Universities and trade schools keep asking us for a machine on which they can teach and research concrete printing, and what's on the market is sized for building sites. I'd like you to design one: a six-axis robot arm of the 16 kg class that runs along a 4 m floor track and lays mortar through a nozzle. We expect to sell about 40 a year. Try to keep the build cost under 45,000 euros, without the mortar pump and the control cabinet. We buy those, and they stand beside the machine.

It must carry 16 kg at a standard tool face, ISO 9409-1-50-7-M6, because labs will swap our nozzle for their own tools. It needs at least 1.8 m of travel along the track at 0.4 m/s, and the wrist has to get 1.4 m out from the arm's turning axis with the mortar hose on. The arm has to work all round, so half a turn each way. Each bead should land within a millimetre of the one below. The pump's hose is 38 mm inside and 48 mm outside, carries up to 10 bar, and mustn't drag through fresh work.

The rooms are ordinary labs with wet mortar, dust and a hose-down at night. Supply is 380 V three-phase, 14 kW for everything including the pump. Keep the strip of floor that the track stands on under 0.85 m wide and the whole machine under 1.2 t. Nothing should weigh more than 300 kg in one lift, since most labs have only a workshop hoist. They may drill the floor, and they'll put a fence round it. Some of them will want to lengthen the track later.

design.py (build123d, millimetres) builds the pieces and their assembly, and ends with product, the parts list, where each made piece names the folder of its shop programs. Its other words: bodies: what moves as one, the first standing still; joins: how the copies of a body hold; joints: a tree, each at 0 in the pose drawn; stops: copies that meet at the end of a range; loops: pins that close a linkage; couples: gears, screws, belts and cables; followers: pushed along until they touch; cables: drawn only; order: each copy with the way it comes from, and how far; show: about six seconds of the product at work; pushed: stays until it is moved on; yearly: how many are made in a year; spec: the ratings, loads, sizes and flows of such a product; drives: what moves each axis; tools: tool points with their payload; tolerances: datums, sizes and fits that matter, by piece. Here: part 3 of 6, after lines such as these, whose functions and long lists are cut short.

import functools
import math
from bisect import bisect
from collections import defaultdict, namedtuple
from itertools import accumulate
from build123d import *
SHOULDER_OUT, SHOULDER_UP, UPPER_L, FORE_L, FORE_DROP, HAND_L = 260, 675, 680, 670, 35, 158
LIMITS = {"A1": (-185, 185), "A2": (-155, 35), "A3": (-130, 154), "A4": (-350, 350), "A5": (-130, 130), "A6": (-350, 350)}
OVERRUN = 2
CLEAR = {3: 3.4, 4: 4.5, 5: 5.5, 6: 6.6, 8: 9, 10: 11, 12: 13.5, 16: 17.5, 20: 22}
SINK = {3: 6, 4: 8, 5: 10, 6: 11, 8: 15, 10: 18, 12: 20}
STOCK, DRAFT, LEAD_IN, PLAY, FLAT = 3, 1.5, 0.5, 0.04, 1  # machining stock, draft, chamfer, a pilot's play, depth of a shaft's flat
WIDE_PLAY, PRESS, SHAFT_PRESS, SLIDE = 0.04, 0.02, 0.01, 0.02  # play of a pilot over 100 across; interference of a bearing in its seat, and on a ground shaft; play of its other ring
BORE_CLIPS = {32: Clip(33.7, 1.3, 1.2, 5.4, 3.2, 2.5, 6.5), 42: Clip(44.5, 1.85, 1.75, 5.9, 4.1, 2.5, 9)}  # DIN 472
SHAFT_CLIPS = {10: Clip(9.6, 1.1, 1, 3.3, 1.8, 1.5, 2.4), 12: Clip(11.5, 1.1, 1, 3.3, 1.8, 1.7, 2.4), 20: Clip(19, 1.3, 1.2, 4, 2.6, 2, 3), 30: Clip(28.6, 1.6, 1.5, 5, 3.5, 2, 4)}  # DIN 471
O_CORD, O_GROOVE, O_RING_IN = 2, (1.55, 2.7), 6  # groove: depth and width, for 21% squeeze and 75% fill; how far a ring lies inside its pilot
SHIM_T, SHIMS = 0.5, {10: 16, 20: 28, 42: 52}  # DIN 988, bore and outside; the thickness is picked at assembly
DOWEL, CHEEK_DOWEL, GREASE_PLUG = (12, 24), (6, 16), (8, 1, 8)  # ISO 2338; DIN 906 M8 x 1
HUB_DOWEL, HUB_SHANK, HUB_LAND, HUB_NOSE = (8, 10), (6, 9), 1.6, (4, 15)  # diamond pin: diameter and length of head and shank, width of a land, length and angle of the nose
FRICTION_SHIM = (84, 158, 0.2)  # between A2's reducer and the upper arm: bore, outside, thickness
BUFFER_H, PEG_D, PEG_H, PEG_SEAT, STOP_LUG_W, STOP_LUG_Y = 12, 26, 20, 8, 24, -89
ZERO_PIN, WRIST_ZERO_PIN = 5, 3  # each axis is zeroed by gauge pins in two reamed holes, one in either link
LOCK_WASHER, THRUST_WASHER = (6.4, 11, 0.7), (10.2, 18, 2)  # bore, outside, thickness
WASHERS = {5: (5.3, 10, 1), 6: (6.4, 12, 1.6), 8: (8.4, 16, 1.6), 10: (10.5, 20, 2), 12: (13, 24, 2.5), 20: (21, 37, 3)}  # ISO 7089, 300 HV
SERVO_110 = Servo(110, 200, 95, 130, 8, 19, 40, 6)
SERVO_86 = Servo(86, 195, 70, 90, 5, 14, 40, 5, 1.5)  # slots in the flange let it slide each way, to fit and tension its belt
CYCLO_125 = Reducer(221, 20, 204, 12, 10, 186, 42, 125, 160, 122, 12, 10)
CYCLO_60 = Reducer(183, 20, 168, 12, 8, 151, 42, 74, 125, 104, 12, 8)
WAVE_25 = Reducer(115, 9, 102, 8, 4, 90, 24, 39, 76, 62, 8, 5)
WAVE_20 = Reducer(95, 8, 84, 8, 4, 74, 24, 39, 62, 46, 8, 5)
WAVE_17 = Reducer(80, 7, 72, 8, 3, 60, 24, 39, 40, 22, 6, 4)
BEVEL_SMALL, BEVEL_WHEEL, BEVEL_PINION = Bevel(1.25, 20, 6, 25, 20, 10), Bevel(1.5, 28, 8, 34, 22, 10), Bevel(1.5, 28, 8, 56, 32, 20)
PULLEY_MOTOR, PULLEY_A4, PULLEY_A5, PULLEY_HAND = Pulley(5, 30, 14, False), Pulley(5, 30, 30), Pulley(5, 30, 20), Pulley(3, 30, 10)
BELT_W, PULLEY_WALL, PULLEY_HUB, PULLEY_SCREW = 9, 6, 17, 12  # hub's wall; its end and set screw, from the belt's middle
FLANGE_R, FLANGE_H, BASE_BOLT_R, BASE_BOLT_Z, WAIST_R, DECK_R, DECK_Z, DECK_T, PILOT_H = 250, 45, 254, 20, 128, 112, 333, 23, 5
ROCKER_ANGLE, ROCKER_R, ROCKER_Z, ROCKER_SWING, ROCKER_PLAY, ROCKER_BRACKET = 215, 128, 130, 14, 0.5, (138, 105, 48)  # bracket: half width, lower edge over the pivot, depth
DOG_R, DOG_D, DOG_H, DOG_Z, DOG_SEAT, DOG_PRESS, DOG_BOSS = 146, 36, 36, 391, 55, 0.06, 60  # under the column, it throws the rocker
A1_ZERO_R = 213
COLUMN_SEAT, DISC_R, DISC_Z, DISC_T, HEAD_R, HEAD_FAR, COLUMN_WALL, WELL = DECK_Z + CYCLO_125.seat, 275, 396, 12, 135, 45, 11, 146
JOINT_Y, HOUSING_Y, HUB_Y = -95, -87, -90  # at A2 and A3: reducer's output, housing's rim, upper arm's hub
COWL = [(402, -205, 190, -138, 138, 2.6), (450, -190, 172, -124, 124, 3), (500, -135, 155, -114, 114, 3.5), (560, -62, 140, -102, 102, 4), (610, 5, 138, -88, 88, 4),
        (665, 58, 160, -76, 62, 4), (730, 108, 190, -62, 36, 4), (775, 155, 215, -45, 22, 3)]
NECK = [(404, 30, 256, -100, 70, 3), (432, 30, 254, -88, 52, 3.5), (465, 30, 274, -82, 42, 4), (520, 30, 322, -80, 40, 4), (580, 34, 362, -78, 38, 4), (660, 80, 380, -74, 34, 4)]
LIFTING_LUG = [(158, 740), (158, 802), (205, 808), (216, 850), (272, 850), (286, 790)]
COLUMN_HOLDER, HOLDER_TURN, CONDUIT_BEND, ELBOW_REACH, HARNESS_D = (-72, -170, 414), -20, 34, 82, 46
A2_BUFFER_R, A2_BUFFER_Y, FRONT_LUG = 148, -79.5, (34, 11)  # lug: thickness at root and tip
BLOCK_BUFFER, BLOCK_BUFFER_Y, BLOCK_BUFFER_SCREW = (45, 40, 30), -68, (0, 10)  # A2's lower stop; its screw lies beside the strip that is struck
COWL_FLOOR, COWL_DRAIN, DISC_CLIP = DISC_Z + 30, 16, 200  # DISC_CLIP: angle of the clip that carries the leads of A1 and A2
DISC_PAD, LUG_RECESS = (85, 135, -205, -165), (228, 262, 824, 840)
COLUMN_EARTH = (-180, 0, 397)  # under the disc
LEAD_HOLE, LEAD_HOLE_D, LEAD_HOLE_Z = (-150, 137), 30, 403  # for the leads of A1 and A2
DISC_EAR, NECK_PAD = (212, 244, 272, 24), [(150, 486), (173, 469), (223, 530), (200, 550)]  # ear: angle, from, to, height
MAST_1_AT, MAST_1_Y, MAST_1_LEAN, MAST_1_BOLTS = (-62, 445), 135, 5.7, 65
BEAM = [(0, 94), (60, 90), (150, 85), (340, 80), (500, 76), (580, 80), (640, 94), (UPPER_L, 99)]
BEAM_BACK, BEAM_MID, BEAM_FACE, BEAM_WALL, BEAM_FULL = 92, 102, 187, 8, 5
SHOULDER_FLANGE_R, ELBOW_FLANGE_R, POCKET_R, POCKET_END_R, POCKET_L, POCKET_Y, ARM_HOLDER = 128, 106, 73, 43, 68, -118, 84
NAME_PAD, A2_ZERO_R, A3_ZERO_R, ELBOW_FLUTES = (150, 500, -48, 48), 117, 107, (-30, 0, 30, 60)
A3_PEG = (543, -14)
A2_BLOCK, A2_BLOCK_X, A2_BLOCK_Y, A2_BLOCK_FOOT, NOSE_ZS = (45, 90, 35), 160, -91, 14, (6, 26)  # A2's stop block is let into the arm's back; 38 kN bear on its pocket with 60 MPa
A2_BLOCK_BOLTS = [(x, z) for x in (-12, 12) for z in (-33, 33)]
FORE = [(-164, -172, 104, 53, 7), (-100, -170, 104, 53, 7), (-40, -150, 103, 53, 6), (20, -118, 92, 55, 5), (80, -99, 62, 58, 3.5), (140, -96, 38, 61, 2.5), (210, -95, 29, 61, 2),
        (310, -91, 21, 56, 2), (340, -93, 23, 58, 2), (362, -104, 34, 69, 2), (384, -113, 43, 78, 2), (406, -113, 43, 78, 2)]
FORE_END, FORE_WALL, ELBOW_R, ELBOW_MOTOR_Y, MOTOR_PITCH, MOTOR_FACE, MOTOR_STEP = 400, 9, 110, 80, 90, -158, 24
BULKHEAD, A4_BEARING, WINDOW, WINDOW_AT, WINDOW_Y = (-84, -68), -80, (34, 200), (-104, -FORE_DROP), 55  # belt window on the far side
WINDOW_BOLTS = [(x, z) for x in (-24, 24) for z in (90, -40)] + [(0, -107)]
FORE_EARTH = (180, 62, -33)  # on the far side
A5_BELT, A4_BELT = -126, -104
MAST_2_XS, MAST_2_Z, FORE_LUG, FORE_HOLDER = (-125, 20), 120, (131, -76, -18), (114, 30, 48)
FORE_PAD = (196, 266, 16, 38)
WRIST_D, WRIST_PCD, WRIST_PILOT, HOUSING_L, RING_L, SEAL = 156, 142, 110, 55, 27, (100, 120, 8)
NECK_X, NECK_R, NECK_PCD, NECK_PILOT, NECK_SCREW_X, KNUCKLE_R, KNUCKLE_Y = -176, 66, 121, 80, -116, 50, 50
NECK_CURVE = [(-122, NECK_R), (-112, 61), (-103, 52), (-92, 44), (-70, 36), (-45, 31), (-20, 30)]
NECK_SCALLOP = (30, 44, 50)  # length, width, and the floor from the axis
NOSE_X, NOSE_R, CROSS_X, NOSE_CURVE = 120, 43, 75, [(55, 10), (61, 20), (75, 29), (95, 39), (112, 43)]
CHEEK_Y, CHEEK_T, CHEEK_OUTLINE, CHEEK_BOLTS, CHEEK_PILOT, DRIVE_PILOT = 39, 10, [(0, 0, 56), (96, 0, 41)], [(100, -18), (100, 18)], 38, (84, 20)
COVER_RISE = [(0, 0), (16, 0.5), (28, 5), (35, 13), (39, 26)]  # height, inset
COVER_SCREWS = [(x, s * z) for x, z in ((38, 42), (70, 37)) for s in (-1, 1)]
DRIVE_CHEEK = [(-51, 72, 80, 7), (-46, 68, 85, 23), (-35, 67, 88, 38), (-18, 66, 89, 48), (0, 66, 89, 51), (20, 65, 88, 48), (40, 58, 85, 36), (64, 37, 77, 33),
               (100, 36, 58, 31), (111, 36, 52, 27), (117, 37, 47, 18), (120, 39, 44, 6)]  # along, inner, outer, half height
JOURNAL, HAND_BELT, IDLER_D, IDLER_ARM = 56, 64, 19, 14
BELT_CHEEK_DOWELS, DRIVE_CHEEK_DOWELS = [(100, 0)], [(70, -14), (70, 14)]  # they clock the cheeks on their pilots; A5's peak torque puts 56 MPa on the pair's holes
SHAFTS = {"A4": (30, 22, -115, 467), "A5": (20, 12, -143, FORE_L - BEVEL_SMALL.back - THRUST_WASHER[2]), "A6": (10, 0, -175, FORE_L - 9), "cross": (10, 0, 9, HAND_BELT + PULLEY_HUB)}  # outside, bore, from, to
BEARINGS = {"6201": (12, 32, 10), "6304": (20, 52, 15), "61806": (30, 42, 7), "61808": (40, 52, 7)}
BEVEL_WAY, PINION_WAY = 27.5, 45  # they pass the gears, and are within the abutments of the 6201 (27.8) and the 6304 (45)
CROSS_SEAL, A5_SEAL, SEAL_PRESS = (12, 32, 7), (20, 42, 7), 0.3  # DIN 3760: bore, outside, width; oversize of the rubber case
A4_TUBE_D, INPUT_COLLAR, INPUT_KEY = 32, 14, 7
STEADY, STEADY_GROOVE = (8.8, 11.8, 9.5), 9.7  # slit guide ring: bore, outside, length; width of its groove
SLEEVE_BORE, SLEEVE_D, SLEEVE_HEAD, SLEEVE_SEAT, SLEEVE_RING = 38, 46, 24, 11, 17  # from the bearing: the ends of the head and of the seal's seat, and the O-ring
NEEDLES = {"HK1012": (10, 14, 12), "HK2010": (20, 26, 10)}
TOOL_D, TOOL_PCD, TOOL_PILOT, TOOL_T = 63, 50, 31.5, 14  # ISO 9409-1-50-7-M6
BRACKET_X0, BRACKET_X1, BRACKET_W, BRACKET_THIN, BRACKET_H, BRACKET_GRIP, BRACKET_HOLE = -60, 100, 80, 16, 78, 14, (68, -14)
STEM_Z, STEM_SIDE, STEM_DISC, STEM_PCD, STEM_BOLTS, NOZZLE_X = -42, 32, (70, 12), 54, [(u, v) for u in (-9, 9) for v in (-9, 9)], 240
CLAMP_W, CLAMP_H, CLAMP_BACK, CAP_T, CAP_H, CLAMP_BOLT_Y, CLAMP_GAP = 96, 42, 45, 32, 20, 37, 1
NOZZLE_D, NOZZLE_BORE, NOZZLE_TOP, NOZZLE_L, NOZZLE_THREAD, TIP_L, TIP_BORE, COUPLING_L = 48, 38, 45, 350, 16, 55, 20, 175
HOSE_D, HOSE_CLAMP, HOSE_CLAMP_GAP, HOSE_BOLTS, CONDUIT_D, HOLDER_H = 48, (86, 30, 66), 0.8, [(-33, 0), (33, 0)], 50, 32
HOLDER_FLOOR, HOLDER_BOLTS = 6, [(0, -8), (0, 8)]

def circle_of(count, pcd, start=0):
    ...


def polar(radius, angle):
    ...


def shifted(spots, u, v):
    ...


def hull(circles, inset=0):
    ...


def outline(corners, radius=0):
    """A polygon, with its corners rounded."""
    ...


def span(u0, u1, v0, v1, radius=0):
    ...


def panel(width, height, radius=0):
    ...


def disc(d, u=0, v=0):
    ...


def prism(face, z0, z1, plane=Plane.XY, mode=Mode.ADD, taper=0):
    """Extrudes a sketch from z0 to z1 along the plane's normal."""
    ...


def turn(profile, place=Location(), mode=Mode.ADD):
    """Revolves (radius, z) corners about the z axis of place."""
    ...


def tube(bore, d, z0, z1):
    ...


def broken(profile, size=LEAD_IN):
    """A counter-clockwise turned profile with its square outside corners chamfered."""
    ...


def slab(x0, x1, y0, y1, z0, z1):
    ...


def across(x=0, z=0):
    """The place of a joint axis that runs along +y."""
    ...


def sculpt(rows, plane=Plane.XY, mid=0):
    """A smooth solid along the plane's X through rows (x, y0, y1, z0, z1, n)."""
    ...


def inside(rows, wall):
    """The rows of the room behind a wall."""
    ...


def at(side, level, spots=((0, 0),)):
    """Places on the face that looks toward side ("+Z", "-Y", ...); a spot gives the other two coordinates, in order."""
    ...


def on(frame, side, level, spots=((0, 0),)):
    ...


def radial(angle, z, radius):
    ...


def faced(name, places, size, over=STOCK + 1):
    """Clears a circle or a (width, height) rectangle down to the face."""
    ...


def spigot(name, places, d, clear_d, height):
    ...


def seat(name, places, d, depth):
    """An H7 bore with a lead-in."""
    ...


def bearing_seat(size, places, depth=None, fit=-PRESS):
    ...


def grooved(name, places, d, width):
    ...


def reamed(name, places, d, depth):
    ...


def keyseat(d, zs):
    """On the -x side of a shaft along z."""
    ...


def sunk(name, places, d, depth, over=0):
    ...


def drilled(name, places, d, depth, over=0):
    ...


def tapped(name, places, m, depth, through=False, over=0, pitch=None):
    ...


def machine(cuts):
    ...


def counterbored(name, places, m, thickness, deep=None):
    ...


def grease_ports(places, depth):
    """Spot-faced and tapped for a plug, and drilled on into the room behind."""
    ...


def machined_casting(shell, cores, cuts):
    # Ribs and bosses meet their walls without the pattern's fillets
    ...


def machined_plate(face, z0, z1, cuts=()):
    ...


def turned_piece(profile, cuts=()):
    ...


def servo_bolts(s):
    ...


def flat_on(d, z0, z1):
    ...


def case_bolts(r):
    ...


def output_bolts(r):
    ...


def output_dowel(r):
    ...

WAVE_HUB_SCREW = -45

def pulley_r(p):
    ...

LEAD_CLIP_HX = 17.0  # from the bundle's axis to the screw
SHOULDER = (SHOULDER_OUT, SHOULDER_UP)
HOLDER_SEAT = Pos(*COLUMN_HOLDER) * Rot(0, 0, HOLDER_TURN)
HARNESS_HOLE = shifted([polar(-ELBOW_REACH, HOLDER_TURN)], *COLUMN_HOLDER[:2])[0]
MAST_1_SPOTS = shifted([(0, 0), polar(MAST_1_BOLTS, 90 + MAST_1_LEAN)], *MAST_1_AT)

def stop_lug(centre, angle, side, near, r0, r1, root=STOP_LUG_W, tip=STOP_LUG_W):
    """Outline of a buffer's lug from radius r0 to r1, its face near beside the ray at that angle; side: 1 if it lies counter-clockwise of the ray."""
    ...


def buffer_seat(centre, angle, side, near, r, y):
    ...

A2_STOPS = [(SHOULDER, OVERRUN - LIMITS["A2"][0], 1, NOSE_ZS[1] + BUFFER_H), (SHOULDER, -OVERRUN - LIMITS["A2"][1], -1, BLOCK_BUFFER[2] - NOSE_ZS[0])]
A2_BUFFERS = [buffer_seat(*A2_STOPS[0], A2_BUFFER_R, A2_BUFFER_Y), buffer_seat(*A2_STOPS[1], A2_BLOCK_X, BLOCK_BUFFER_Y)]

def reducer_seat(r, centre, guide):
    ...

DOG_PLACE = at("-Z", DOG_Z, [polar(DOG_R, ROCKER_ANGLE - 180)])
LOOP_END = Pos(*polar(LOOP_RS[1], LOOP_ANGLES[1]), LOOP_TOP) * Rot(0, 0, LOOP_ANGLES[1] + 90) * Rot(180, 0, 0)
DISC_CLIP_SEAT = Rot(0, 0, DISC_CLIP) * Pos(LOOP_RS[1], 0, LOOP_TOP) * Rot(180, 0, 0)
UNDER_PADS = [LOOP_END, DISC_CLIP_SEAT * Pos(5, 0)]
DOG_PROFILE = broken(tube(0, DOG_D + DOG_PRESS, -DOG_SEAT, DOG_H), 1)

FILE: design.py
COLUMN_CUTS = [
    faced("A1 seat", at("-Z", COLUMN_SEAT), 250, 7),
    seat("A1 pilot", at("-Z", COLUMN_SEAT), CYCLO_125.body + WIDE_PLAY, 55),
    tapped("A1 screws", at("-Z", COLUMN_SEAT, case_bolts(CYCLO_125)), 10, 23),
    sunk("stop dog's pad", DOG_PLACE, DOG_D + 20, 0, DOG_Z - COLUMN_SEAT),
    seat("stop dog's seat", DOG_PLACE, DOG_D, DOG_SEAT),
    sunk("harness way", at("-Z", DISC_Z, [HARNESS_HOLE]), HARNESS_D, 20, 5),
    faced("earth pad", at("-Z", COLUMN_EARTH[2], shifted([COLUMN_EARTH[:2]], 0, -12)), (22, 56), 7),
    tapped("earth screw", at("-Z", COLUMN_EARTH[2], [COLUMN_EARTH[:2]]), 6, 11),
    sunk("grommet seat", at("-Z", LEAD_HOLE_Z, [LEAD_HOLE]), LEAD_HOLE_D + 10, 0, 12),
    sunk("lead hole", at("-Z", LEAD_HOLE_Z, [LEAD_HOLE]), LEAD_HOLE_D, 12),
    tapped("conduit holder", on(HOLDER_SEAT, "+Z", 0, HOLDER_BOLTS), 6, 22, through=True),
    sunk("A1 zero pad", at("-Z", DISC_Z, [(0, A1_ZERO_R)]), 16, 0, 5),
    reamed("A1 zero", at("-Z", DISC_Z, [(0, A1_ZERO_R)]), ZERO_PIN, 18),  # meets the base's hole at A1 = -90
    sunk("pads of harness clamp and clip", UNDER_PADS, 46, 0, STOCK + 1),
    tapped("harness clamp", on(LOOP_END, "+Z", 0, HOLDER_BOLTS), 6, 12),
    tapped("lead clip", on(DISC_CLIP_SEAT, "+Z", 0, [(LEAD_CLIP_HX, 0)]), 5, 11),
    drilled("drains, which groove the cowl's floor", [radial(angle, COWL_FLOOR + COWL_DRAIN / 4, 205) for angle in (162, 180)], COWL_DRAIN, 114),
    tapped("buffers", [A2_BUFFERS[0], A2_BUFFERS[1] * Pos(*BLOCK_BUFFER_SCREW)], 6, 12),
    *reducer_seat(CYCLO_125, SHOULDER, 40),
    reamed("A2 zero", at("-Y", HOUSING_Y, shifted([(-A2_ZERO_R, 0)], *SHOULDER)), ZERO_PIN, 8),  # meets the upper arm's hole at A2 = -90
    sunk("mast pads", at("+Y", MAST_1_Y, MAST_1_SPOTS), 40, 0, STOCK + 1),
    tapped("mast screws", at("+Y", MAST_1_Y, MAST_1_SPOTS), 10, 24)]


@functools.cache
def column_head():
    near = HOUSING_Y - STOCK
    with BuildPart() as head:
        turn([(0, near), (HEAD_R - 7, near), (HEAD_R - 2.5, near + 8), (HEAD_R, 0), (HEAD_R - 1.5, HEAD_FAR - 8), (HEAD_R - 9, HEAD_FAR), (0, HEAD_FAR)], across(*SHOULDER))
    return head.part


def mast_bosses():
    return [Solid.make_cone(20, 17, MAST_1_Y + STOCK - 92, Plane((x, 92, z), z_dir=(0, 1, 0))) for x, z in MAST_1_SPOTS]


def dog_boss(mode):
    top = DOG_Z + DOG_SEAT + 6
    turn([(0, DISC_Z + 4), (DOG_BOSS / 2, DISC_Z + 4), (DOG_BOSS / 2, top), (0, top + 8)], Pos(*polar(DOG_R, ROCKER_ANGLE - 180)), mode)


@functools.cache
def column_shell():
    top = DISC_Z + DISC_T
    with BuildPart() as shell:
        turn([(0, COLUMN_SEAT - STOCK), (117, COLUMN_SEAT - STOCK), (124, DISC_Z - 5), (DISC_R - 3, DISC_Z), (DISC_R, DISC_Z + 3), (DISC_R, top - 3), (DISC_R - 3, top), (0, top + 12)])
        add(sculpt(COWL, Plane.ZX))
        add(sculpt(NECK, Plane.ZX))
        add(column_head())
        for depth in (50, -12):
            prism(outline(LIFTING_LUG, 6), 0, depth, Plane.XZ, taper=2)
        add(mast_bosses())
        prism(Pos(COLUMN_HOLDER[0], -145) * panel(26, 84, 8), top, COLUMN_HOLDER[2])
        prism(Rot(0, 0, DISC_EAR[0]) * span(*DISC_EAR[1:3], -14, 14, 4), DISC_Z + 4, DISC_Z + 4 + DISC_EAR[3])
        prism(outline(NECK_PAD, 5), 72, 86, Plane.XZ, taper=5)
        prism(span(*DISC_PAD, 6), top, top + 11)
        prism(span(*LUG_RECESS, 6), 47, 52, Plane.XZ, Mode.SUBTRACT, taper=-10)
        for stop, sizes in zip(A2_STOPS, ([A2_BUFFER_R + 14], [A2_BLOCK_X + BLOCK_BUFFER[0] / 2 + 2, *FRONT_LUG])):
            prism(stop_lug(*stop, HEAD_R - 24, *sizes), 0, -STOP_LUG_Y, Plane.XZ)
        dog_boss(Mode.ADD)
        for pad in UNDER_PADS:
            turn(tube(0, 40, -6, STOCK), pad)
    return shell.part


@functools.cache
def column_cores():
    floor, bore = COWL_FLOOR, CYCLO_125.body / 2
    with BuildPart() as room:
        add(sculpt(inside([(floor, *COWL[1][1:])] + COWL[1:7], COLUMN_WALL), Plane.ZX))
        add(sculpt(inside(NECK[1:], COLUMN_WALL), Plane.ZX))
        turn(tube(0, 2 * HEAD_R - 16, -110, 110), across(*SHOULDER), Mode.SUBTRACT)
        for x, z in MAST_1_SPOTS:
            turn(tube(0, 30, 98, MAST_1_Y), across(x, z), Mode.SUBTRACT)
        dog_boss(Mode.SUBTRACT)
        half = WELL / 2
        prism(outline([(half + 2, 0), (half, half), (-half, half), (-half - 2, 0), (-half, -half), (half, -half)], 10), floor + 4, 740)  # well of the A1 motor
        turn(tube(0, 2 * (bore - STOCK), COLUMN_SEAT - 50, floor + 2))
    with BuildPart() as shoulder:
        turn([(0, -130), (bore - 6, -130), (bore - STOCK, HOUSING_Y - STOCK), (bore - STOCK, -18), (bore + 12, -8), (bore + 12, HEAD_FAR), (bore + 10, HEAD_FAR + 40), (0, HEAD_FAR + 40)], across(*SHOULDER))
    return [room.part, shoulder.part]


def make_column():
    return machined_casting(column_shell(), column_cores(), COLUMN_CUTS)


def make_stop_dog():
    return turned_piece(DOG_PROFILE)


# ================================================================ upper arm
def hub_cuts(r, x, flange_r):
    bolts = shifted(output_bolts(r), x, 0)
    return [faced("hub", at("+Y", HUB_Y, [(x, 0)]), 2 * flange_r + 24),
            seat("carrier pilot", at("+Y", HUB_Y, [(x, 0)]), r.out + WIDE_PLAY, PILOT_H + FRICTION_SHIM[2] * (r is CYCLO_125)),
            drilled("carrier screws", at("+Y", JOINT_Y, bolts), CLEAR[r.out_screw], 14),
            reamed("carrier dowel", at("+Y", JOINT_Y, shifted(output_dowel(r), x, 0)), *HUB_SHANK),
            sunk("washer seats", at("-Y", JOINT_Y - 13, bolts), WASHERS[r.out_screw][1] + 2, 0, 12)]


ARM_HOLDERS = [(ARM_HOLDER, 0), (UPPER_L - ARM_HOLDER, 0)]
A2_BLOCK_AT = (A2_BLOCK_X, sum(NOSE_ZS) / 2)
UPPER_ARM_CUTS = [*hub_cuts(CYCLO_125, 0, SHOULDER_FLANGE_R), *hub_cuts(CYCLO_60, UPPER_L, ELBOW_FLANGE_R), tapped("conduit holders", at("-Y", POCKET_Y, [p for spot in ARM_HOLDERS for p in shifted(HOLDER_BOLTS, *spot)]), 6, 12),
                  faced("gate", at("+Y", -BEAM_MID - 12, [(-SHOULDER_FLANGE_R - 8, 0)]), (22, 90), BEAM_MID + HUB_Y + 12 + STOCK),  # a flat where the runner was
                  reamed("A2 zero", at("+Y", HUB_Y, [(0, A2_ZERO_R)]), ZERO_PIN, 16), tapped("its dust screw", at("-Y", POCKET_Y, [(0, A2_ZERO_R)]), 6, 14),
                  reamed("A3 zero", at("+Y", HUB_Y, [(UPPER_L, A3_ZERO_R)]), ZERO_PIN, 24),
                  faced("stop peg's pad", at("+Y", HUB_Y, [A3_PEG]), 50), seat("stop peg's seat", at("+Y", HUB_Y, [A3_PEG]), PEG_D + PLAY, PEG_SEAT),
                  tapped("stop peg", at("+Y", HUB_Y - PEG_SEAT, [A3_PEG]), 10, 20, through=True),
                  faced("stop block's pad", at("+Y", A2_BLOCK_Y, [A2_BLOCK_AT]), (A2_BLOCK[0] + 40, A2_BLOCK[1] + 30), STOCK + 2),
                  faced("stop block's pocket", at("+Y", A2_BLOCK_Y - A2_BLOCK_FOOT, [A2_BLOCK_AT]), (A2_BLOCK[0] + 21, A2_BLOCK[1] + 0.1), A2_BLOCK_FOOT),
                  tapped("stop block", at("+Y", A2_BLOCK_Y - A2_BLOCK_FOOT, shifted(A2_BLOCK_BOLTS, *A2_BLOCK_AT)), 8, 17, through=True)]

STOP_BLOCK_CUTS = [faced("beside the nose", at("+Z", A2_BLOCK_FOOT, [(0, s * ((NOSE_ZS[1] - NOSE_ZS[0]) / 2 + 24)) for s in (-1, 1)]), (A2_BLOCK[0] + 22, 48), A2_BLOCK[2] - A2_BLOCK_FOOT),
                   *counterbored("arm screws", at("+Z", A2_BLOCK_FOOT, A2_BLOCK_BOLTS), 8, A2_BLOCK_FOOT)]
STOP_PEG_PROFILE = broken([(5.5, -PEG_SEAT), (PEG_D / 2, -PEG_SEAT), (PEG_D / 2, PEG_H), (9, PEG_H), (9, PEG_H - 10), (5.5, PEG_H - 10)])


def beam_rows():
    def end(x, r, way):
        return [(x + way * r * f, r * math.sqrt(1 - f * f), (1 - f ** BEAM_FULL) ** (1 / BEAM_FULL)) for f in (0.25, 0.5, 0.7, 0.85, 0.94, 0.985)]
    rows = end(*BEAM[0], -1)[::-1] + [(x, half, 1) for x, half in BEAM] + end(*BEAM[-1], 1)
    return [(x, -half, half, BEAM_BACK, BEAM_MID + (BEAM_FACE - BEAM_MID) * rise, BEAM_FULL) for x, half, rise in rows]


@functools.cache
def upper_arm_shell():
    with BuildPart() as shell:
        add(sculpt(beam_rows(), Plane.XZ, BEAM_MID))
        for x, r in ((0, SHOULDER_FLANGE_R), (UPPER_L, ELBOW_FLANGE_R)):
            turn([(0, HUB_Y + STOCK), (r - 1, HUB_Y + STOCK), (r, -BEAM_MID), (r - 3, -BEAM_MID - 6), (85, -BEAM_MID - 18), (0, -BEAM_MID - 18)], across(x))
        turn([(0, -98), (22, -98), (20, HUB_Y + STOCK), (0, HUB_Y + STOCK)], across(*A3_PEG))
        prism(Pos(*A2_BLOCK_AT) * panel(A2_BLOCK[0] + 34, A2_BLOCK[1] + 24, 12), BEAM_MID - 2, -A2_BLOCK_Y - STOCK, Plane.XZ, taper=3)
        turn([(0, POCKET_Y), (7, POCKET_Y), (8.5, -BEAM_MID - 3), (0, -BEAM_MID - 3)], across(0, A2_ZERO_R))
        turn([(0, -BEAM_MID - 10), (6.5, -BEAM_MID - 10), (7.5, -BEAM_MID), (7, HUB_Y + STOCK), (0, HUB_Y + STOCK)], across(UPPER_L, A3_ZERO_R))
        prism(span(*NAME_PAD, 8), BEAM_FACE - 6, BEAM_FACE + 1, Plane.XZ, taper=10)
        for x, z in shifted([polar(95, angle) for angle in ELBOW_FLUTES], UPPER_L, 0):
            turn([(0, -BEAM_FACE - 5), (10, -BEAM_FACE - 5), (7, -BEAM_MID - 8), (0, -BEAM_MID - 8)], across(x, z), Mode.SUBTRACT)
    return shell.part


@functools.cache
def upper_arm_cores():
    rows = [(x, BEAM_WALL - half, half - BEAM_WALL, BEAM_BACK + BEAM_WALL + 1, BEAM_FACE - BEAM_WALL, BEAM_FULL) for x, half in [(100, 86), *BEAM[2:5], (578, 78)]]
    with BuildPart() as core:
        add(sculpt(rows, Plane.XZ, BEAM_MID + BEAM_WALL))
        turn(tube(0, PEG_D + 16, POCKET_Y + 1, HUB_Y), across(*A3_PEG), Mode.SUBTRACT)
        prism(Pos(*A2_BLOCK_AT) * panel(A2_BLOCK[0] + 36, A2_BLOCK[1] + 16, 12), -HUB_Y, A2_BLOCK_FOOT + 17 - A2_BLOCK_Y, Plane.XZ, Mode.SUBTRACT)
        for x, way in ((0, 1), (UPPER_L, -1)):
            pocket = [(x, 0, POCKET_R), (x + way * POCKET_L, 0, POCKET_END_R)]
            prism(hull(pocket), -POCKET_Y, BEAM_FACE + 25, Plane.XZ)
        prism(disc(72), -POCKET_Y - 2, BEAM_FACE, Plane.XZ)  # round step in the shoulder pocket's floor
    return [core.part]


def make_upper_arm():
    return machined_casting(upper_arm_shell(), upper_arm_cores(), UPPER_ARM_CUTS)


def make_stop_block():
    return machined_plate(panel(*A2_BLOCK[:2]), 0, A2_BLOCK[2], STOP_BLOCK_CUTS)


def make_block_buffer():
    screw = at("+Z", HOLDER_FLOOR, [BLOCK_BUFFER_SCREW])
    return machined_plate(panel(*BLOCK_BUFFER[:2], 3), 0, BLOCK_BUFFER[2], [sunk("screw head", screw, SINK[6], 0, BLOCK_BUFFER[2]), drilled("screw", screw, CLEAR[6], HOLDER_FLOOR)])


def make_stop_peg():
    return turned_piece(STOP_PEG_PROFILE)


def make_friction_shim():
    bore, d, thickness = FRICTION_SHIM
    return turned_piece(tube(bore, d, 0, thickness), [drilled("hub screws", at("+Z", thickness, output_bolts(CYCLO_125)), CLEAR[10], thickness),
                                                      drilled("hub dowel", at("+Z", thickness, output_dowel(CYCLO_125)), HUB_DOWEL[0] + 1, thickness)])


def make_conduit_elbow():
    """In its holder's frame: the tail lies in the ring, the stub in the column's disc."""
    height, bore = HOLDER_H + 3, HARNESS_D - 4
    with BuildPart() as elbow:
        turn(tube(bore, HARNESS_D - 0.3, -14, height - CONDUIT_BEND), Pos(-ELBOW_REACH, 0))
        revolve(Pos(-ELBOW_REACH, 0, height - CONDUIT_BEND) * (disc(54) - disc(bore)), Axis((CONDUIT_BEND - ELBOW_REACH, 0, height - CONDUIT_BEND), (0, 1, 0)), 90)
        turn([(bore / 2, CONDUIT_BEND - ELBOW_REACH), (29, CONDUIT_BEND - ELBOW_REACH), (29, -42), (25.4, -42), (25.4, -24), (24.2, -24), (24.2, -42), (bore / 2, -42)], Pos(0, 0, height) * Rot(0, 90, 0))
    return elbow.part


def make_conduit_holder():
    """A ring along x with two beads, on a foot whose two screw holes have steel sleeves."""
    r, bore = HOLDER_H - 1, CONDUIT_D / 2 + 0.5
    with BuildPart() as holder:
        turn([(bore, -42), (r - 3, -42), (r, -37), (r, -22), (r - 3, -17), (r - 3, -12), (r, -8), (r, 6), (r - 3, 10), (bore, 10)], Pos(0, 0, HOLDER_H + 3) * Rot(0, 90, 0))
        prism(panel(18, 32, 3), 0, 11)
        machine([sunk("heads and driver", at("+Z", HOLDER_FLOOR, HOLDER_BOLTS), 11, 0, 2 * HOLDER_H), drilled("screws", at("+Z", HOLDER_FLOOR, HOLDER_BOLTS), CLEAR[6], HOLDER_FLOOR)])
    return holder.part


# ================================================================ forearm
WRIST_MOTORS = {"A4": (MOTOR_FACE + MOTOR_STEP, -MOTOR_PITCH), "A5": (MOTOR_FACE, MOTOR_PITCH), "A6": (MOTOR_FACE, 0)}
WRIST_BOLTS = [spot for b in (-18, -6, 6, 18) for spot in circle_of(4, WRIST_PCD, 45 + b)]
FORE_AXIS = [(0, -FORE_DROP)]
STEP_Z = -FORE_DROP - SERVO_86.side / 2
A3_PEG_R, A3_PEG_ANGLE = math.dist(A3_PEG, (UPPER_L, 0)), math.degrees(math.atan2(A3_PEG[1], A3_PEG[0] - UPPER_L))
A3_STOP = ((0, 0), A3_PEG_ANGLE + LIMITS["A3"][0] - OVERRUN, -1, PEG_D / 2 + BUFFER_H)
A3_BUFFERS = [buffer_seat(*A3_STOP, A3_PEG_R, FORE_LUG[1]), *at("-Z", FORE_LUG[2], [FORE_LUG[:2]])]
PULLEY_PORT = at("+Y", 52, [(A5_BELT - PULLEY_SCREW - 0.5, -FORE_DROP)])  # for the key of the A5 shaft pulley's set screw
FOREARM_CUTS = [
    faced("A3 motor pad", at("+Y", ELBOW_MOTOR_Y), 164),
    seat("A3 motor pilot", at("+Y", ELBOW_MOTOR_Y), SERVO_110.pilot, 5),
    tapped("A3 motor screws", at("+Y", ELBOW_MOTOR_Y, servo_bolts(SERVO_110)), 8, 18),
    faced("window rim", at("+Y", WINDOW_Y, [WINDOW_AT]), (WINDOW[0] + 32, WINDOW[1] + 36), 8),
    tapped("window screws", at("+Y", WINDOW_Y, shifted(WINDOW_BOLTS, *WINDOW_AT)), 5, 10),
    faced("earth pad", at("+Y", FORE_EARTH[1], shifted([FORE_EARTH[::2]], -12, 0)), (56, 26)),
    tapped("earth screw", at("+Y", FORE_EARTH[1], [FORE_EARTH[::2]]), 6, 11, through=True),
    *reducer_seat(CYCLO_60, (0, 0), 34),
    reamed("A3 zero", at("-Y", HOUSING_Y, [(-A3_ZERO_R, 0)]), ZERO_PIN, 8),  # meets the upper arm's hole at A3 = 90
    *grease_ports(PULLEY_PORT, 16),
    faced("motor face", at("-X", MOTOR_FACE, [(0, 10)]), (126, 270)),
    faced("A4 motor face", at("-X", MOTOR_FACE + MOTOR_STEP, [(0, STEP_Z - 55)]), (140, 110), MOTOR_STEP),
    *[cut for x, z in WRIST_MOTORS.values() for cut in (
        seat("wrist motor pilot", at("-X", x, [(0, z - FORE_DROP)]), SERVO_86.pilot + (2 * SERVO_86.slide + 1) * bool(z), 15),  # the outer two have room to slide in their slots
        tapped("wrist motor screws", at("-X", x, shifted(servo_bolts(SERVO_86), 0, z - FORE_DROP)), 5, 14, through=True))],
    sunk("bulkhead", at("-X", BULKHEAD[0], FORE_AXIS), 50, 0, 5),
    sunk("shaft way", at("-X", BULKHEAD[0], FORE_AXIS), 38, 24),
    bearing_seat("61806", at("-X", BULKHEAD[0], FORE_AXIS), A4_BEARING + BEARINGS["61806"][2] - BULKHEAD[0]),
    grooved("circlip groove", at("-X", A4_BEARING - BORE_CLIPS[42].slot, FORE_AXIS), BORE_CLIPS[42].groove, BORE_CLIPS[42].slot),
    faced("wrist face", at("+X", FORE_END, FORE_AXIS), WRIST_D + 14),
    seat("wrist pilot", at("+X", FORE_END, FORE_AXIS), WRIST_PILOT, 5),
    tapped("wrist screws", at("+X", FORE_END, shifted(WRIST_BOLTS, *FORE_AXIS[0])), 5, 14),
    sunk("mast pads", at("+Z", MAST_2_Z, [(x, 0) for x in MAST_2_XS]), 36, 0, STOCK + 1),
    tapped("mast screws", at("+Z", MAST_2_Z, [(x, 0) for x in MAST_2_XS]), 10, 23),
    sunk("holder pad", at("+Z", FORE_HOLDER[2], [FORE_HOLDER[:2]]), 40, 0, 10),
    tapped("conduit holder", at("+Z", FORE_HOLDER[2], shifted(HOLDER_BOLTS, *FORE_HOLDER[:2])), 6, 12)]
FOREARM_JIG_CUTS = [tapped("buffers", A3_BUFFERS, 6, 12, over=1)]


def fore_rows(rows=FORE):
    return [(x, z0, z1, -half, half, n) for x, z0, z1, half, n in rows]


@functools.cache
def forearm_shell():
    near, (lug_x, _, lug_z) = HOUSING_Y - STOCK, FORE_LUG
    with BuildPart() as shell:
        add(sculpt(fore_rows(), Plane.XZ))
        turn([(0, near), (ELBOW_R - 8, near), (ELBOW_R - 3, near + 10), (ELBOW_R, 0), (ELBOW_R - 22, 36), (80, 44), (0, 44)], across())
        prism(panel(SERVO_110.side + 8, SERVO_110.side + 8, 12), -30, -ELBOW_MOTOR_Y - STOCK, Plane.XZ, taper=1.5)
        prism(Pos(*WINDOW_AT) * panel(WINDOW[0] + 26, WINDOW[1] + 28, 10), -30, -WINDOW_Y - STOCK, Plane.XZ, taper=1)
        prism(Pos(FORE_EARTH[0] - 12, FORE_EARTH[2]) * panel(44, 18, 6), -56, -FORE_EARTH[1] - STOCK, Plane.XZ, taper=3)
        for x in MAST_2_XS:
            turn(tube(0, 30, 80, MAST_2_Z + STOCK), Pos(x, 0))
        prism(hull([(FORE_HOLDER[0], 0, 17), (*FORE_HOLDER[:2], 16)]), 30, FORE_HOLDER[2] + STOCK)
        prism(span(lug_x - 17, lug_x + 17, lug_z, lug_z + STOP_LUG_W, 4), 40, -STOP_LUG_Y, Plane.XZ)
        prism(stop_lug(*A3_STOP, ELBOW_R - 25, A3_PEG_R + PEG_D / 2), 50, -STOP_LUG_Y, Plane.XZ)
        turn([(0, near), (7, near), (9, -40), (0, -40)], across(-A3_ZERO_R))
        for y in (-24, 24):
            prism(span(*FORE_PAD, 4), 0, y, Plane.XZ, taper=3)
    return shell.part


@functools.cache
def forearm_cores():
    back, wall = MOTOR_FACE + 14, 14
    with BuildPart() as belt_room:
        prism(outline([(back, 94), (back, STEP_Z + 8), (back + MOTOR_STEP, STEP_Z + 8), (back + MOTOR_STEP, -163), (BULKHEAD[0] - STOCK, -156), (BULKHEAD[0] - STOCK, 94)], 3), -38, 38, Plane.XZ)
        prism(Pos(*WINDOW_AT) * panel(*WINDOW, 8), -30, -WINDOW_Y - 30, Plane.XZ)
        slab(MOTOR_FACE - 30, MOTOR_FACE - STOCK, -62, 62, -180, 112)
        slab(MOTOR_FACE - 30, MOTOR_FACE + MOTOR_STEP - STOCK, -62, 62, -180, STEP_Z - STOCK)
        for x, z in WRIST_MOTORS.values():
            prism(disc(SERVO_86.pilot - 2 * STOCK, 0, z - FORE_DROP), x - 10, x + 20, Plane.YZ)
    with BuildPart() as room:
        mouth = [(x, -FORE_DROP - 53, 53 - FORE_DROP, 53, 2) for x in (365, FORE_END + 40)]
        add(sculpt(inside(fore_rows([(BULKHEAD[1], -156, 100, 52, 6)] + FORE[2:8] + mouth), FORE_WALL), Plane.XZ))
        turn(tube(0, CYCLO_60.flange + wall, -100, -24), across(), Mode.SUBTRACT)  # ring for the reducer's screws
        turn(tube(0, 150, 36, 100), across(), Mode.SUBTRACT)
        turn([(0, -125), (70, -125), (72.5, HOUSING_Y - STOCK), (72.5, -22), (44, -22), (44, 120), (0, 120)], across())
        prism(disc(WRIST_D + 12, *FORE_AXIS[0]), FORE_END + STOCK, FORE_END + 45, Plane.YZ)
    return [belt_room.part, room.part]


def make_forearm():
    return machined_casting(forearm_shell(), forearm_cores(), FOREARM_CUTS + FOREARM_JIG_CUTS)


def make_window_cover():
    return machined_plate(panel(WINDOW[0] + 26, WINDOW[1] + 26, 10), 0, 2, [drilled("screws", at("+Z", 2, WINDOW_BOLTS), 5.5, 2)])


# ================================================================ wrist
A4_FACE = FORE_END + HOUSING_L + WAVE_25.seat
SHAFT_FLATS = {"A4": [A4_BELT + PULLEY_SCREW, A4_FACE + WAVE_HUB_SCREW + 4], "A5": [A5_BELT - PULLEY_SCREW, FORE_L - BEVEL_PINION.back + 9],
               "A6": [FORE_L - BEVEL_SMALL.back + 9], "cross": [BEVEL_SMALL.back - 9, HAND_BELT + PULLEY_SCREW]}
SHAFT_KEYS = {"A4": [A4_BELT + 8, A4_FACE + WAVE_HUB_SCREW + 10], "A5": [A5_BELT + 2, FORE_L - BEVEL_PINION.back + 9],
              "A6": [SHAFTS["A6"][2] + 13, FORE_L - BEVEL_SMALL.back + 7], "cross": [BEVEL_SMALL.back - 7, HAND_BELT + 3]}
SHAFT_SEATS = {"A6": [], "cross": [], **{axis: [(size, SHAFTS[axis][2]), (size, SHAFTS[axis][3] - NEEDLES[size][2])] for axis, size in (("A4", "HK2010"), ("A5", "HK1012"))}}
CROSS_END, A5_BEARING = BEVEL_SMALL.back + 2 * BEARINGS["6201"][2], FORE_L - BEVEL_PINION.back - BEARINGS["6304"][2]
SHAFT_GROOVES = {"A4": (30, A4_BELT - BELT_W / 2 - 1.5 - SHAFT_CLIPS[30].slot), "A5": (20, A5_BEARING - SHAFT_CLIPS[20].slot),
                 "A6": (10, SHAFTS["A5"][2] - THRUST_WASHER[2] - SHAFT_CLIPS[10].slot - 0.1), "cross": (12, CROSS_END)}  # each circlip's size, and where its groove begins
# Two greased guide rings, snapped into grooves of the A6 shaft, run in the A5 tube's drawn bore with 0.2 of play.
# They part the shaft into spans of 260, which whirl at 18000 rpm against 5125 in use
STEADY_ZS = [SHAFTS["A5"][2] + (SHAFTS["A5"][3] - SHAFTS["A5"][2]) * k / 3 for k in (1, 2)]
SHAFT_STEPS = {"A4": [(A4_TUBE_D, A4_BEARING + BEARINGS["61806"][2], A4_FACE + WAVE_HUB_SCREW - 6)],  # diameter, from, to; shoulders for the 61806 and the wave generator
               "A5": [(BEARINGS["6304"][0] + SHAFT_PRESS, A5_BEARING, FORE_L - BEVEL_PINION.back)],
               "A6": [(STEADY[0], z - STEADY_GROOVE / 2, z + STEADY_GROOVE / 2) for z in STEADY_ZS],
               "cross": [(BEARINGS["6201"][0] + SHAFT_PRESS, BEVEL_SMALL.back, CROSS_END),
                         (CROSS_SEAL[0], CROSS_END + SHAFT_CLIPS[12].slot, HAND_BELT - BELT_W / 2 - 1.5)]}  # the seal's land ends as the pulley's shoulder
SPACER_PROFILE = broken(tube(30.1, 32.4, 0, A4_BEARING - A4_BELT - PULLEY_HUB), 0.2)
FLAT_L = 16


def shaft_rounds(axis):
    """Diameter, from and to of each length of a shaft."""
    (d, _, z, end), (size, start), rounds = SHAFTS[axis], SHAFT_GROOVES[axis], []
    for step in sorted([(SHAFT_CLIPS[size].groove, start, start + SHAFT_CLIPS[size].slot), *SHAFT_STEPS[axis]], key=lambda step: step[1]):
        rounds += [step] if math.isclose(z, step[1]) else [(d, z, step[1]), step]
        z = step[2]
    return rounds + [(d, z, end)]


def shaft_profile(bore, rounds, chamfer=LEAD_IN):
    (r, start), *corners, (_, end) = [(d / 2, z) for d, *ends in rounds for z in ends]
    return [(bore / 2, start), (r - chamfer, start), (r, start + chamfer), *corners, (r, end - chamfer), (r - chamfer, end), (bore / 2, end)]


def make_wrist_shaft(axis):
    d, bore, _, _ = SHAFTS[axis]
    with BuildPart() as shaft:
        turn(shaft_profile(bore, shaft_rounds(axis)))
        for size, z in SHAFT_SEATS[axis]:
            turn(tube(0, NEEDLES[size][1] - PRESS, z, z + NEEDLES[size][2]), mode=Mode.SUBTRACT)
        for z in SHAFT_FLATS[axis]:
            flat_on(d, z - FLAT_L / 2, z + FLAT_L / 2)
        machine([keyseat(d, SHAFT_KEYS[axis])])
    return shaft.part


def make_a4_shaft():
    return make_wrist_shaft("A4")


def make_a5_shaft():
    return make_wrist_shaft("A5")


def make_a6_shaft():
    return make_wrist_shaft("A6")


def make_cross_shaft():
    return make_wrist_shaft("cross")


def make_steady_bush():
    bore, d, length = STEADY
    with BuildPart() as bush:
        turn(tube(bore, d, -length / 2, length / 2))
        prism(span(0, d, -0.5, 0.5), -length, length, mode=Mode.SUBTRACT)
    return bush.part


def make_pulley_spacer():
    return turned_piece(SPACER_PROFILE)


HOUSING_PROFILE = broken([(WAVE_25.body / 2 + PLAY / 2, -4), ((WRIST_PILOT - WIDE_PLAY) / 2, -4), ((WRIST_PILOT - WIDE_PLAY) / 2, 0), (WRIST_D / 2, 0), (WRIST_D / 2, HOUSING_L), (WAVE_25.body / 2 + PLAY / 2, HOUSING_L)])
HOUSING_CUTS = [drilled("wrist screws", at("+Z", HOUSING_L, WRIST_BOLTS), 5.5, HOUSING_L), tapped("A4 reducer screws", at("+Z", HOUSING_L, case_bolts(WAVE_25)), 4, 13)]
RING_PROFILE = broken([(WAVE_25.flange / 2 + PLAY, 0), (WRIST_D / 2, 0), (WRIST_D / 2, RING_L - 7), (WRIST_D / 2 - 5, RING_L), (SEAL[1] / 2, RING_L), (SEAL[1] / 2, RING_L - SEAL[2] - 1), (WAVE_25.flange / 2 + PLAY, RING_L - SEAL[2] - 1)], 0.8)
RING_GRIP = 15
RING_CUTS = counterbored("wrist screws", at("+Z", RING_L, WRIST_BOLTS), 5, RING_L, RING_L - RING_GRIP)
RING_ZERO = [reamed("A4 zero", [radial(0, RING_L / 2, WRIST_D / 2)], WRIST_ZERO_PIN, 5)]  # in line with the neck's hole at A4 = 0
ROLL_T = FORE_L + NECK_X - A4_FACE
NECK_BOLTS = [spot for b in (-20.5, 20.5) for spot in circle_of(4, NECK_PCD, 45 + b)]  # each pair is spread, so that a straight driver passes knuckle and journal
ROLL_PROFILE = broken([(12, 0), (WAVE_25.out / 2 + PLAY / 2, 0), (WAVE_25.out / 2 + PLAY / 2, -3), (46, -3), (46, -10), (SEAL[0] / 2, -10), (SEAL[0] / 2, 5), (NECK_R, 5), (NECK_R, ROLL_T),
                       ((NECK_PILOT - PLAY) / 2, ROLL_T), ((NECK_PILOT - PLAY) / 2, ROLL_T + 3), (12, ROLL_T + 3)])
ROLL_CUTS = [*counterbored("A4 output screws", at("+Z", ROLL_T + 3, output_bolts(WAVE_25)), 5, ROLL_T + 3), tapped("neck screws", at("+Z", ROLL_T, NECK_BOLTS), 5, ROLL_T - 5, through=True)]
SLEEVE_L = -NECK_X - 3 - BEVEL_PINION.back - BEARINGS["6304"][2] - SHIM_T  # a shim takes up the rest


def make_wrist_housing():
    return turned_piece(HOUSING_PROFILE, HOUSING_CUTS)


def make_seal_ring():
    return turned_piece(RING_PROFILE, RING_CUTS + RING_ZERO)


def make_roll_flange():
    return turned_piece(ROLL_PROFILE, ROLL_CUTS)


SLEEVE_R = (BEARINGS["6304"][1] - SLIDE) / 2
SLEEVE_PROFILE = broken([(A5_SEAL[1] / 2, 0), (SLEEVE_R, 0), (SLEEVE_R, SLEEVE_HEAD), (SLEEVE_D / 2, SLEEVE_HEAD), (SLEEVE_D / 2, SLEEVE_L), (SLEEVE_BORE / 2, SLEEVE_L),
                         (SLEEVE_BORE / 2, SLEEVE_SEAT), (A5_SEAL[1] / 2, SLEEVE_SEAT)])
SLEEVE_GROOVE = (BEARINGS["6304"][1] - 2 * O_GROOVE[0], SLEEVE_RING - O_GROOVE[1] / 2, SLEEVE_RING + O_GROOVE[1] / 2)


def make_bearing_sleeve():
    """Clamps the 6304's outer ring, and shuts the gear chamber behind it with a lip seal and an O-ring."""
    d, z0, z1 = SLEEVE_GROOVE
    with BuildPart() as sleeve:
        turn(SLEEVE_PROFILE)
        turn(tube(d, 2 * SLEEVE_R + 2, z0, z1), mode=Mode.SUBTRACT)
    return sleeve.part


def cross_seat(x):
    return [faced("journal end", at("-Y", -JOURNAL, [(x, 0)]), 90, 6),
            sunk("way for the bevel", at("-Y", -JOURNAL, [(x, 0)]), BEVEL_WAY, JOURNAL - 4),
            bearing_seat("6201", at("-Y", -JOURNAL, [(x, 0)]), JOURNAL - BEVEL_SMALL.back, SLIDE),
            grooved("circlip groove", at("-Y", -CROSS_END - BORE_CLIPS[32].slot, [(x, 0)]), BORE_CLIPS[32].groove, BORE_CLIPS[32].slot)]


# Both gear chambers are half filled with fluid gear grease (NLGI 00) through one plug, and drained by the other.
# A lip seal on every shaft and an O-ring on every pilot shut them; the lips hold 0.5 bar, and 50 K of warming adds 0.17
NECK_PORTS, SWING_PORTS = ([at(side, s * z, [spot])[0] for side, s in (("+Z", 1), ("-Z", -1))] for z, spot in ((KNUCKLE_R - 1, (0, -12)), (35, (94, 0))))
NECK_CUTS = [
    faced("back", at("-X", NECK_X), 2 * NECK_R + 10, 6),
    seat("roll flange pilot", at("-X", NECK_X), NECK_PILOT, 5),
    sunk("way for the pinion", at("-X", -118), PINION_WAY, 108),
    bearing_seat("6304", at("-X", -118), 118 - BEVEL_PINION.back, SLIDE),
    drilled("neck screws", at("-X", NECK_X, NECK_BOLTS), 5.5, NECK_SCREW_X - NECK_X),
    faced("A5 seat", at("+Y", KNUCKLE_Y), 2 * KNUCKLE_R + 6, 6),
    sunk("gear chamber", at("+Y", KNUCKLE_Y), 50, KNUCKLE_Y + 22.7),
    seat("A5 pilot", at("+Y", KNUCKLE_Y), WAVE_20.body + PLAY, 16),
    tapped("A5 reducer screws", at("+Y", KNUCKLE_Y, case_bolts(WAVE_20)), 4, 14),
    *cross_seat(0),
    spigot("cheek journal", at("-Y", 1 - CHEEK_Y), BEARINGS["61808"][0] - SLIDE, 84, JOURNAL - CHEEK_Y + 1),  # the bearing floats on it
    spigot("journal shoulder", at("-Y", 3 - CHEEK_Y), 45, 106, 3),
    *[faced("scallops for the neck screws", at(sign + axis, s * NECK_SCALLOP[2], [(NECK_SCREW_X + NECK_SCALLOP[0] / 2, t * (10 + NECK_SCALLOP[1] / 2)) for t in (-1, 1)]), NECK_SCALLOP[:2], NECK_R - NECK_SCALLOP[2])
      for axis in "YZ" for sign, s in (("+", 1), ("-", -1))],
    *grease_ports(NECK_PORTS, 26),
    reamed("A4 zero", at("+Y", NECK_R, [(NECK_X + 12, 0)]), WRIST_ZERO_PIN, 5),
    reamed("A5 zero", at("-Z", -KNUCKLE_R, [(0, -26)]), WRIST_ZERO_PIN, 5)]


def spun(curve, ends):
    """Revolves a fair curve of (x, radius) about the x axis; ends closes it."""
    edges = [Edge.make_spline([Vector(p) for p in curve]), *Wire.make_polygon([curve[-1], *ends, curve[0]], close=False).edges()]
    revolve(Face(Wire(edges)), Axis.X)


@functools.cache
def neck_shell():
    with BuildPart() as shell:
        spun(NECK_CURVE, [(NECK_CURVE[-1][0], 0), (NECK_X - 6, 0), (NECK_X - 6, NECK_R)])
        turn([(0, -JOURNAL - 5), (33, -JOURNAL - 5), (KNUCKLE_R, 6 - CHEEK_Y), (KNUCKLE_R, KNUCKLE_Y + 6), (0, KNUCKLE_Y + 6)], across())
    return shell.part


@functools.cache
def neck_cores():
    with BuildPart() as core:
        turn([(0, NECK_X - 30), (NECK_R + 5, NECK_X - 30), (NECK_R + 5, NECK_X - STOCK), (37, NECK_X - STOCK), (37, -128), (27, -118), (19, -118), (19, 0), (0, 0)], Rot(0, 90, 0))
        turn([(0, -80), (48, -80), (48, -CHEEK_Y), (24, -CHEEK_Y), (24, -JOURNAL - STOCK), (11, -JOURNAL - STOCK), (11, -20), (22, -20), (22, 37), (34, 37), (34, KNUCKLE_Y + STOCK), (KNUCKLE_R + 5, KNUCKLE_Y + STOCK), (KNUCKLE_R + 5, 80), (0, 80)], across())
    return [core.part]


def make_wrist_neck():
    return machined_casting(neck_shell(), neck_cores(), NECK_CUTS)


SWING_CUTS = [
    faced("A6 seat", at("+X", NOSE_X), 2 * NOSE_R + 24, 6),
    sunk("gear chamber", at("+X", NOSE_X), 30, NOSE_X - 64),
    seat("A6 pilot", at("+X", NOSE_X), WAVE_17.body + PLAY, 15.5),
    tapped("A6 reducer screws", at("+X", NOSE_X, case_bolts(WAVE_17)), 3, 9),
    *cross_seat(CROSS_X),
    spigot("belt cheek pilot", at("-Y", -CHEEK_Y, [(CROSS_X, 0)]), CHEEK_PILOT - PLAY, 110, JOURNAL - CHEEK_Y),
    tapped("belt cheek screws", at("-Y", -CHEEK_Y, CHEEK_BOLTS), 6, 14),
    faced("pilot end", at("+Y", CHEEK_Y + 4, [(DRIVE_PILOT[0], 0)]), 90, 6),
    spigot("drive cheek pilot", at("+Y", CHEEK_Y, [(DRIVE_PILOT[0], 0)]), DRIVE_PILOT[1] - PLAY, 90, 4),
    tapped("drive cheek screws", at("+Y", CHEEK_Y, CHEEK_BOLTS), 6, 14),
    reamed("belt cheek dowel", at("-Y", -CHEEK_Y, BELT_CHEEK_DOWELS), CHEEK_DOWEL[0], CHEEK_DOWEL[1] / 2),
    reamed("drive cheek dowels", at("+Y", CHEEK_Y, DRIVE_CHEEK_DOWELS), CHEEK_DOWEL[0], CHEEK_DOWEL[1] / 2),
    *grease_ports(SWING_PORTS, 22)]


@functools.cache
def swing_shell():
    pad = [(CROSS_X, 0, 22), (*CHEEK_BOLTS[0], 9), (CHEEK_BOLTS[0][0], 0, 10), (*CHEEK_BOLTS[1], 9)]
    with BuildPart() as shell:
        spun(NOSE_CURVE, [(NOSE_X + 5, NOSE_R), (NOSE_X + 5, 0), (NOSE_CURVE[0][0], 0)])
        prism(hull(pad), -CHEEK_Y - 9, JOURNAL + 5, Plane.XZ)
    return shell.part


@functools.cache
def swing_cores():
    with BuildPart() as core:
        slab(45, NOSE_X + 25, -70, 70, -50, 50)
        prism(span(40, NOSE_X + STOCK, -JOURNAL - STOCK, CHEEK_Y + 4 + STOCK), -50, 50, mode=Mode.SUBTRACT)
        turn([(0, 68), (12, 68), (12, NOSE_X - 12), (27, NOSE_X - 12), (27, NOSE_X + 10), (0, NOSE_X + 10)], Rot(0, 90, 0))
        turn(tube(0, 20, -60, -6), across(CROSS_X))
    return [core.part]


def make_swing_housing():
    return machined_casting(swing_shell(), swing_cores(), SWING_CUTS)


IDLER_AT = (CROSS_X / 2, pulley_r(PULLEY_HAND) + 0.36 * PULLEY_HAND.pitch + IDLER_D / 2)
IDLER_SCREW = shifted([IDLER_AT], IDLER_ARM, 0)
BELT_CHEEK_CUTS = [  # z outward from the inner face
    sunk("journal way", at("-Z", 0), 48, CHEEK_T),
    bearing_seat("61808", at("-Z", 0)),
    seat("swing housing pilot", at("-Z", 0, [(CROSS_X, 0)]), CHEEK_PILOT, CHEEK_T),
    reamed("dowel", at("-Z", 0, BELT_CHEEK_DOWELS), CHEEK_DOWEL[0], CHEEK_T),
    faced("room for the nose cap", at("-Z", 4.5, [(NOSE_X + 19, 0)]), (40, 100), 4.5),
    drilled("cover screws", at("-Z", 0, COVER_SCREWS), 3.4, CHEEK_T),
    tapped("tensioner screw", at("-Z", 0, IDLER_SCREW), 5, CHEEK_T, through=True),
    *counterbored("cheek screws", at("+Z", CHEEK_T, CHEEK_BOLTS), 6, CHEEK_T, 6)]
CHEEK_ZERO = [reamed("A5 zero", [radial(-90, CHEEK_T / 2, CHEEK_OUTLINE[0][2])], WRIST_ZERO_PIN, 5)]  # in line with the knuckle's hole at A5 = 0


def make_belt_cheek():
    return machined_plate(hull(CHEEK_OUTLINE), 0, CHEEK_T, BELT_CHEEK_CUTS + CHEEK_ZERO)


def make_belt_cover():
    wall = 3
    with BuildPart() as cover:
        loft([Pos(0, 0, z) * hull(CHEEK_OUTLINE, inset) for z, inset in COVER_RISE])
        loft([Pos(0, 0, z * (1 - wall / COVER_RISE[-1][0])) * hull(CHEEK_OUTLINE, inset + wall) for z, inset in COVER_RISE], mode=Mode.SUBTRACT)
        for x, y in COVER_SCREWS:
            prism(disc(13, x, y), 0, 12)
        machine([drilled("screws", at("-Z", 0, COVER_SCREWS), 2.3, 10)])
    return cover.part


A5_FACE = KNUCKLE_Y + WAVE_20.seat
DRIVE_CHEEK_CUTS = [
    faced("foot", at("-Y", CHEEK_Y, [(88, 0)]), 100, 8),
    faced("room for the knuckle", at("-Y", A5_FACE - 3), 2 * KNUCKLE_R + 6, A5_FACE - CHEEK_Y),
    seat("A5 output pilot", at("-Y", A5_FACE - 3), WAVE_20.out + PLAY, 3),
    seat("swing housing pilot", at("-Y", CHEEK_Y, [(DRIVE_PILOT[0], 0)]), DRIVE_PILOT[1], 5),
    reamed("dowels", at("-Y", CHEEK_Y, DRIVE_CHEEK_DOWELS), CHEEK_DOWEL[0], CHEEK_DOWEL[1] / 2),
    drilled("A5 output screws", at("-Y", A5_FACE, output_bolts(WAVE_20)), 5.5, 9),
    drilled("cheek screws", at("-Y", CHEEK_Y, CHEEK_BOLTS), 6.6, 9),
    sunk("A5 screw heads", at("+Y", A5_FACE + 8, output_bolts(WAVE_20)), 10, 0, 9),
    sunk("cheek screw heads", at("+Y", CHEEK_Y + 8, CHEEK_BOLTS), 11, 0, 16)]

@functools.cache
def drive_cheek_shell():
    with BuildPart() as shell:
        add(sculpt([(x, y0, y1, -half, half, 5) for x, y0, y1, half in DRIVE_CHEEK]))
    return shell.part


def make_drive_cheek():
    return machined_casting(drive_cheek_shell(), [], DRIVE_CHEEK_CUTS)


CAP_L, CAP_GRIP = 31, 13
NOSE_CAP_PROFILE = broken([(WAVE_17.flange / 2 + PLAY, 0.2), (NOSE_R, 0.2), (NOSE_R, 14), (36, 21), (36, CAP_L), (TOOL_D / 2 + 0.3, CAP_L), (TOOL_D / 2 + 0.3, WAVE_17.flange_t), (WAVE_17.flange / 2 + PLAY, WAVE_17.flange_t)])
NOSE_CAP_CUTS = counterbored("A6 reducer screws", at("+Z", CAP_L, case_bolts(WAVE_17)), 3, CAP_L - WAVE_17.flange_t, CAP_L - CAP_GRIP)
TOOL_DOWEL, *TOOL_BOLTS = circle_of(8, TOOL_PCD)
TOOL_PROFILE = broken([(6, 0), (WAVE_17.out / 2 + PLAY / 2, 0), (WAVE_17.out / 2 + PLAY / 2, -3), (TOOL_D / 2, -3), (TOOL_D / 2, TOOL_T), (TOOL_PILOT / 2, TOOL_T), (TOOL_PILOT / 2, 6), (6, 6)])
TOOL_FLANGE_CUTS = [tapped("tool screws", at("+Z", TOOL_T, TOOL_BOLTS), 6, TOOL_T + 3, through=True),
                    reamed("dowel", at("+Z", TOOL_T, [TOOL_DOWEL]), 6, 6),
                    drilled("A6 output screws", at("+Z", 6, output_bolts(WAVE_17)), 4.5, 6)]


CAP_ZERO = [reamed("A6 zero", [radial(0, WAVE_17.seat + 3, 36)], WRIST_ZERO_PIN, 6)]  # the pin goes on into the flange
FLANGE_ZERO = [reamed("A6 zero", [radial(30, 3, TOOL_D / 2)], WRIST_ZERO_PIN, 19)]  # runs out in a screw hole


def make_nose_cap():
    return turned_piece(NOSE_CAP_PROFILE, NOSE_CAP_CUTS + CAP_ZERO)


def make_tool_flange():
    return turned_piece(TOOL_PROFILE, TOOL_FLANGE_CUTS + FLANGE_ZERO)


# ================================================================ print head; z up from the flange's face
DISC_BOLTS = circle_of(4, STEM_PCD)
TOOL_BRACKET_CUTS = [
    spigot("flange pilot", at("+Z", 0), TOOL_PILOT - PLAY, 230, 3),
    reamed("dowel", at("+Z", 0, [TOOL_DOWEL]), 6, 7),
    drilled("flange screws", at("+Z", 0, TOOL_BOLTS), 6.6, BRACKET_GRIP),
    sunk("flange screw heads", at("-Z", -BRACKET_GRIP, TOOL_BOLTS), 11, 0, 40),
    tapped("stem disc", at("+X", BRACKET_X1, shifted(DISC_BOLTS, 0, STEM_Z)), 6, 12),
    tapped("spare hole", at("-Y", -BRACKET_W / 2, [BRACKET_HOLE]), 6, 12)]
STEM_DISC_PROFILE = broken(tube(0, STEM_DISC[0], 0, STEM_DISC[1]))
STEM_DISC_CUTS = [*counterbored("bracket screws", at("+Z", STEM_DISC[1], DISC_BOLTS), 6, STEM_DISC[1], 6), *counterbored("stem screws", at("-Z", 0, STEM_BOLTS), 6, STEM_DISC[1])]
STEM_L = NOZZLE_X - CLAMP_BACK - BRACKET_X1 - STEM_DISC[1]
STEM_CUTS = [tapped("end screws", at(side, z, STEM_BOLTS), 6, 18) for side, z in (("+Z", STEM_L), ("-Z", 0))]
CAP_ZS = [s * (CLAMP_H - CAP_H) / 2 for s in (-1, 1)]
CLAMP_SPOTS = [(s * CLAMP_BOLT_Y, z) for z in CAP_ZS for s in (-1, 1)]
CLAMP_CUTS = [seat("nozzle seat", at("+Z", CLAMP_H / 2), NOZZLE_D, CLAMP_H),
              tapped("cap screws", at("+X", -CLAMP_GAP, CLAMP_SPOTS), 8, 18),
              sunk("stem screw heads", at("+X", 10 - CLAMP_BACK, STEM_BOLTS), 11, 0, 18),
              drilled("stem screws", at("+X", 10 - CLAMP_BACK, STEM_BOLTS), 6.6, 10)]
CLAMP_CAP_CUTS = [seat("nozzle seat", at("+Z", CAP_H / 2), NOZZLE_D, CAP_H), drilled("cap screws", at("+X", CAP_T, [(s * CLAMP_BOLT_Y, 0) for s in (-1, 1)]), 9, CAP_T - CLAMP_GAP)]


def make_tool_bracket():
    with BuildPart() as bracket:
        prism(outline([(BRACKET_X0, 3), (BRACKET_X0, -BRACKET_THIN), (BRACKET_X1, -BRACKET_H), (BRACKET_X1, 3)]), -BRACKET_W / 2, BRACKET_W / 2, Plane.XZ)
        machine(TOOL_BRACKET_CUTS)
    return bracket.part
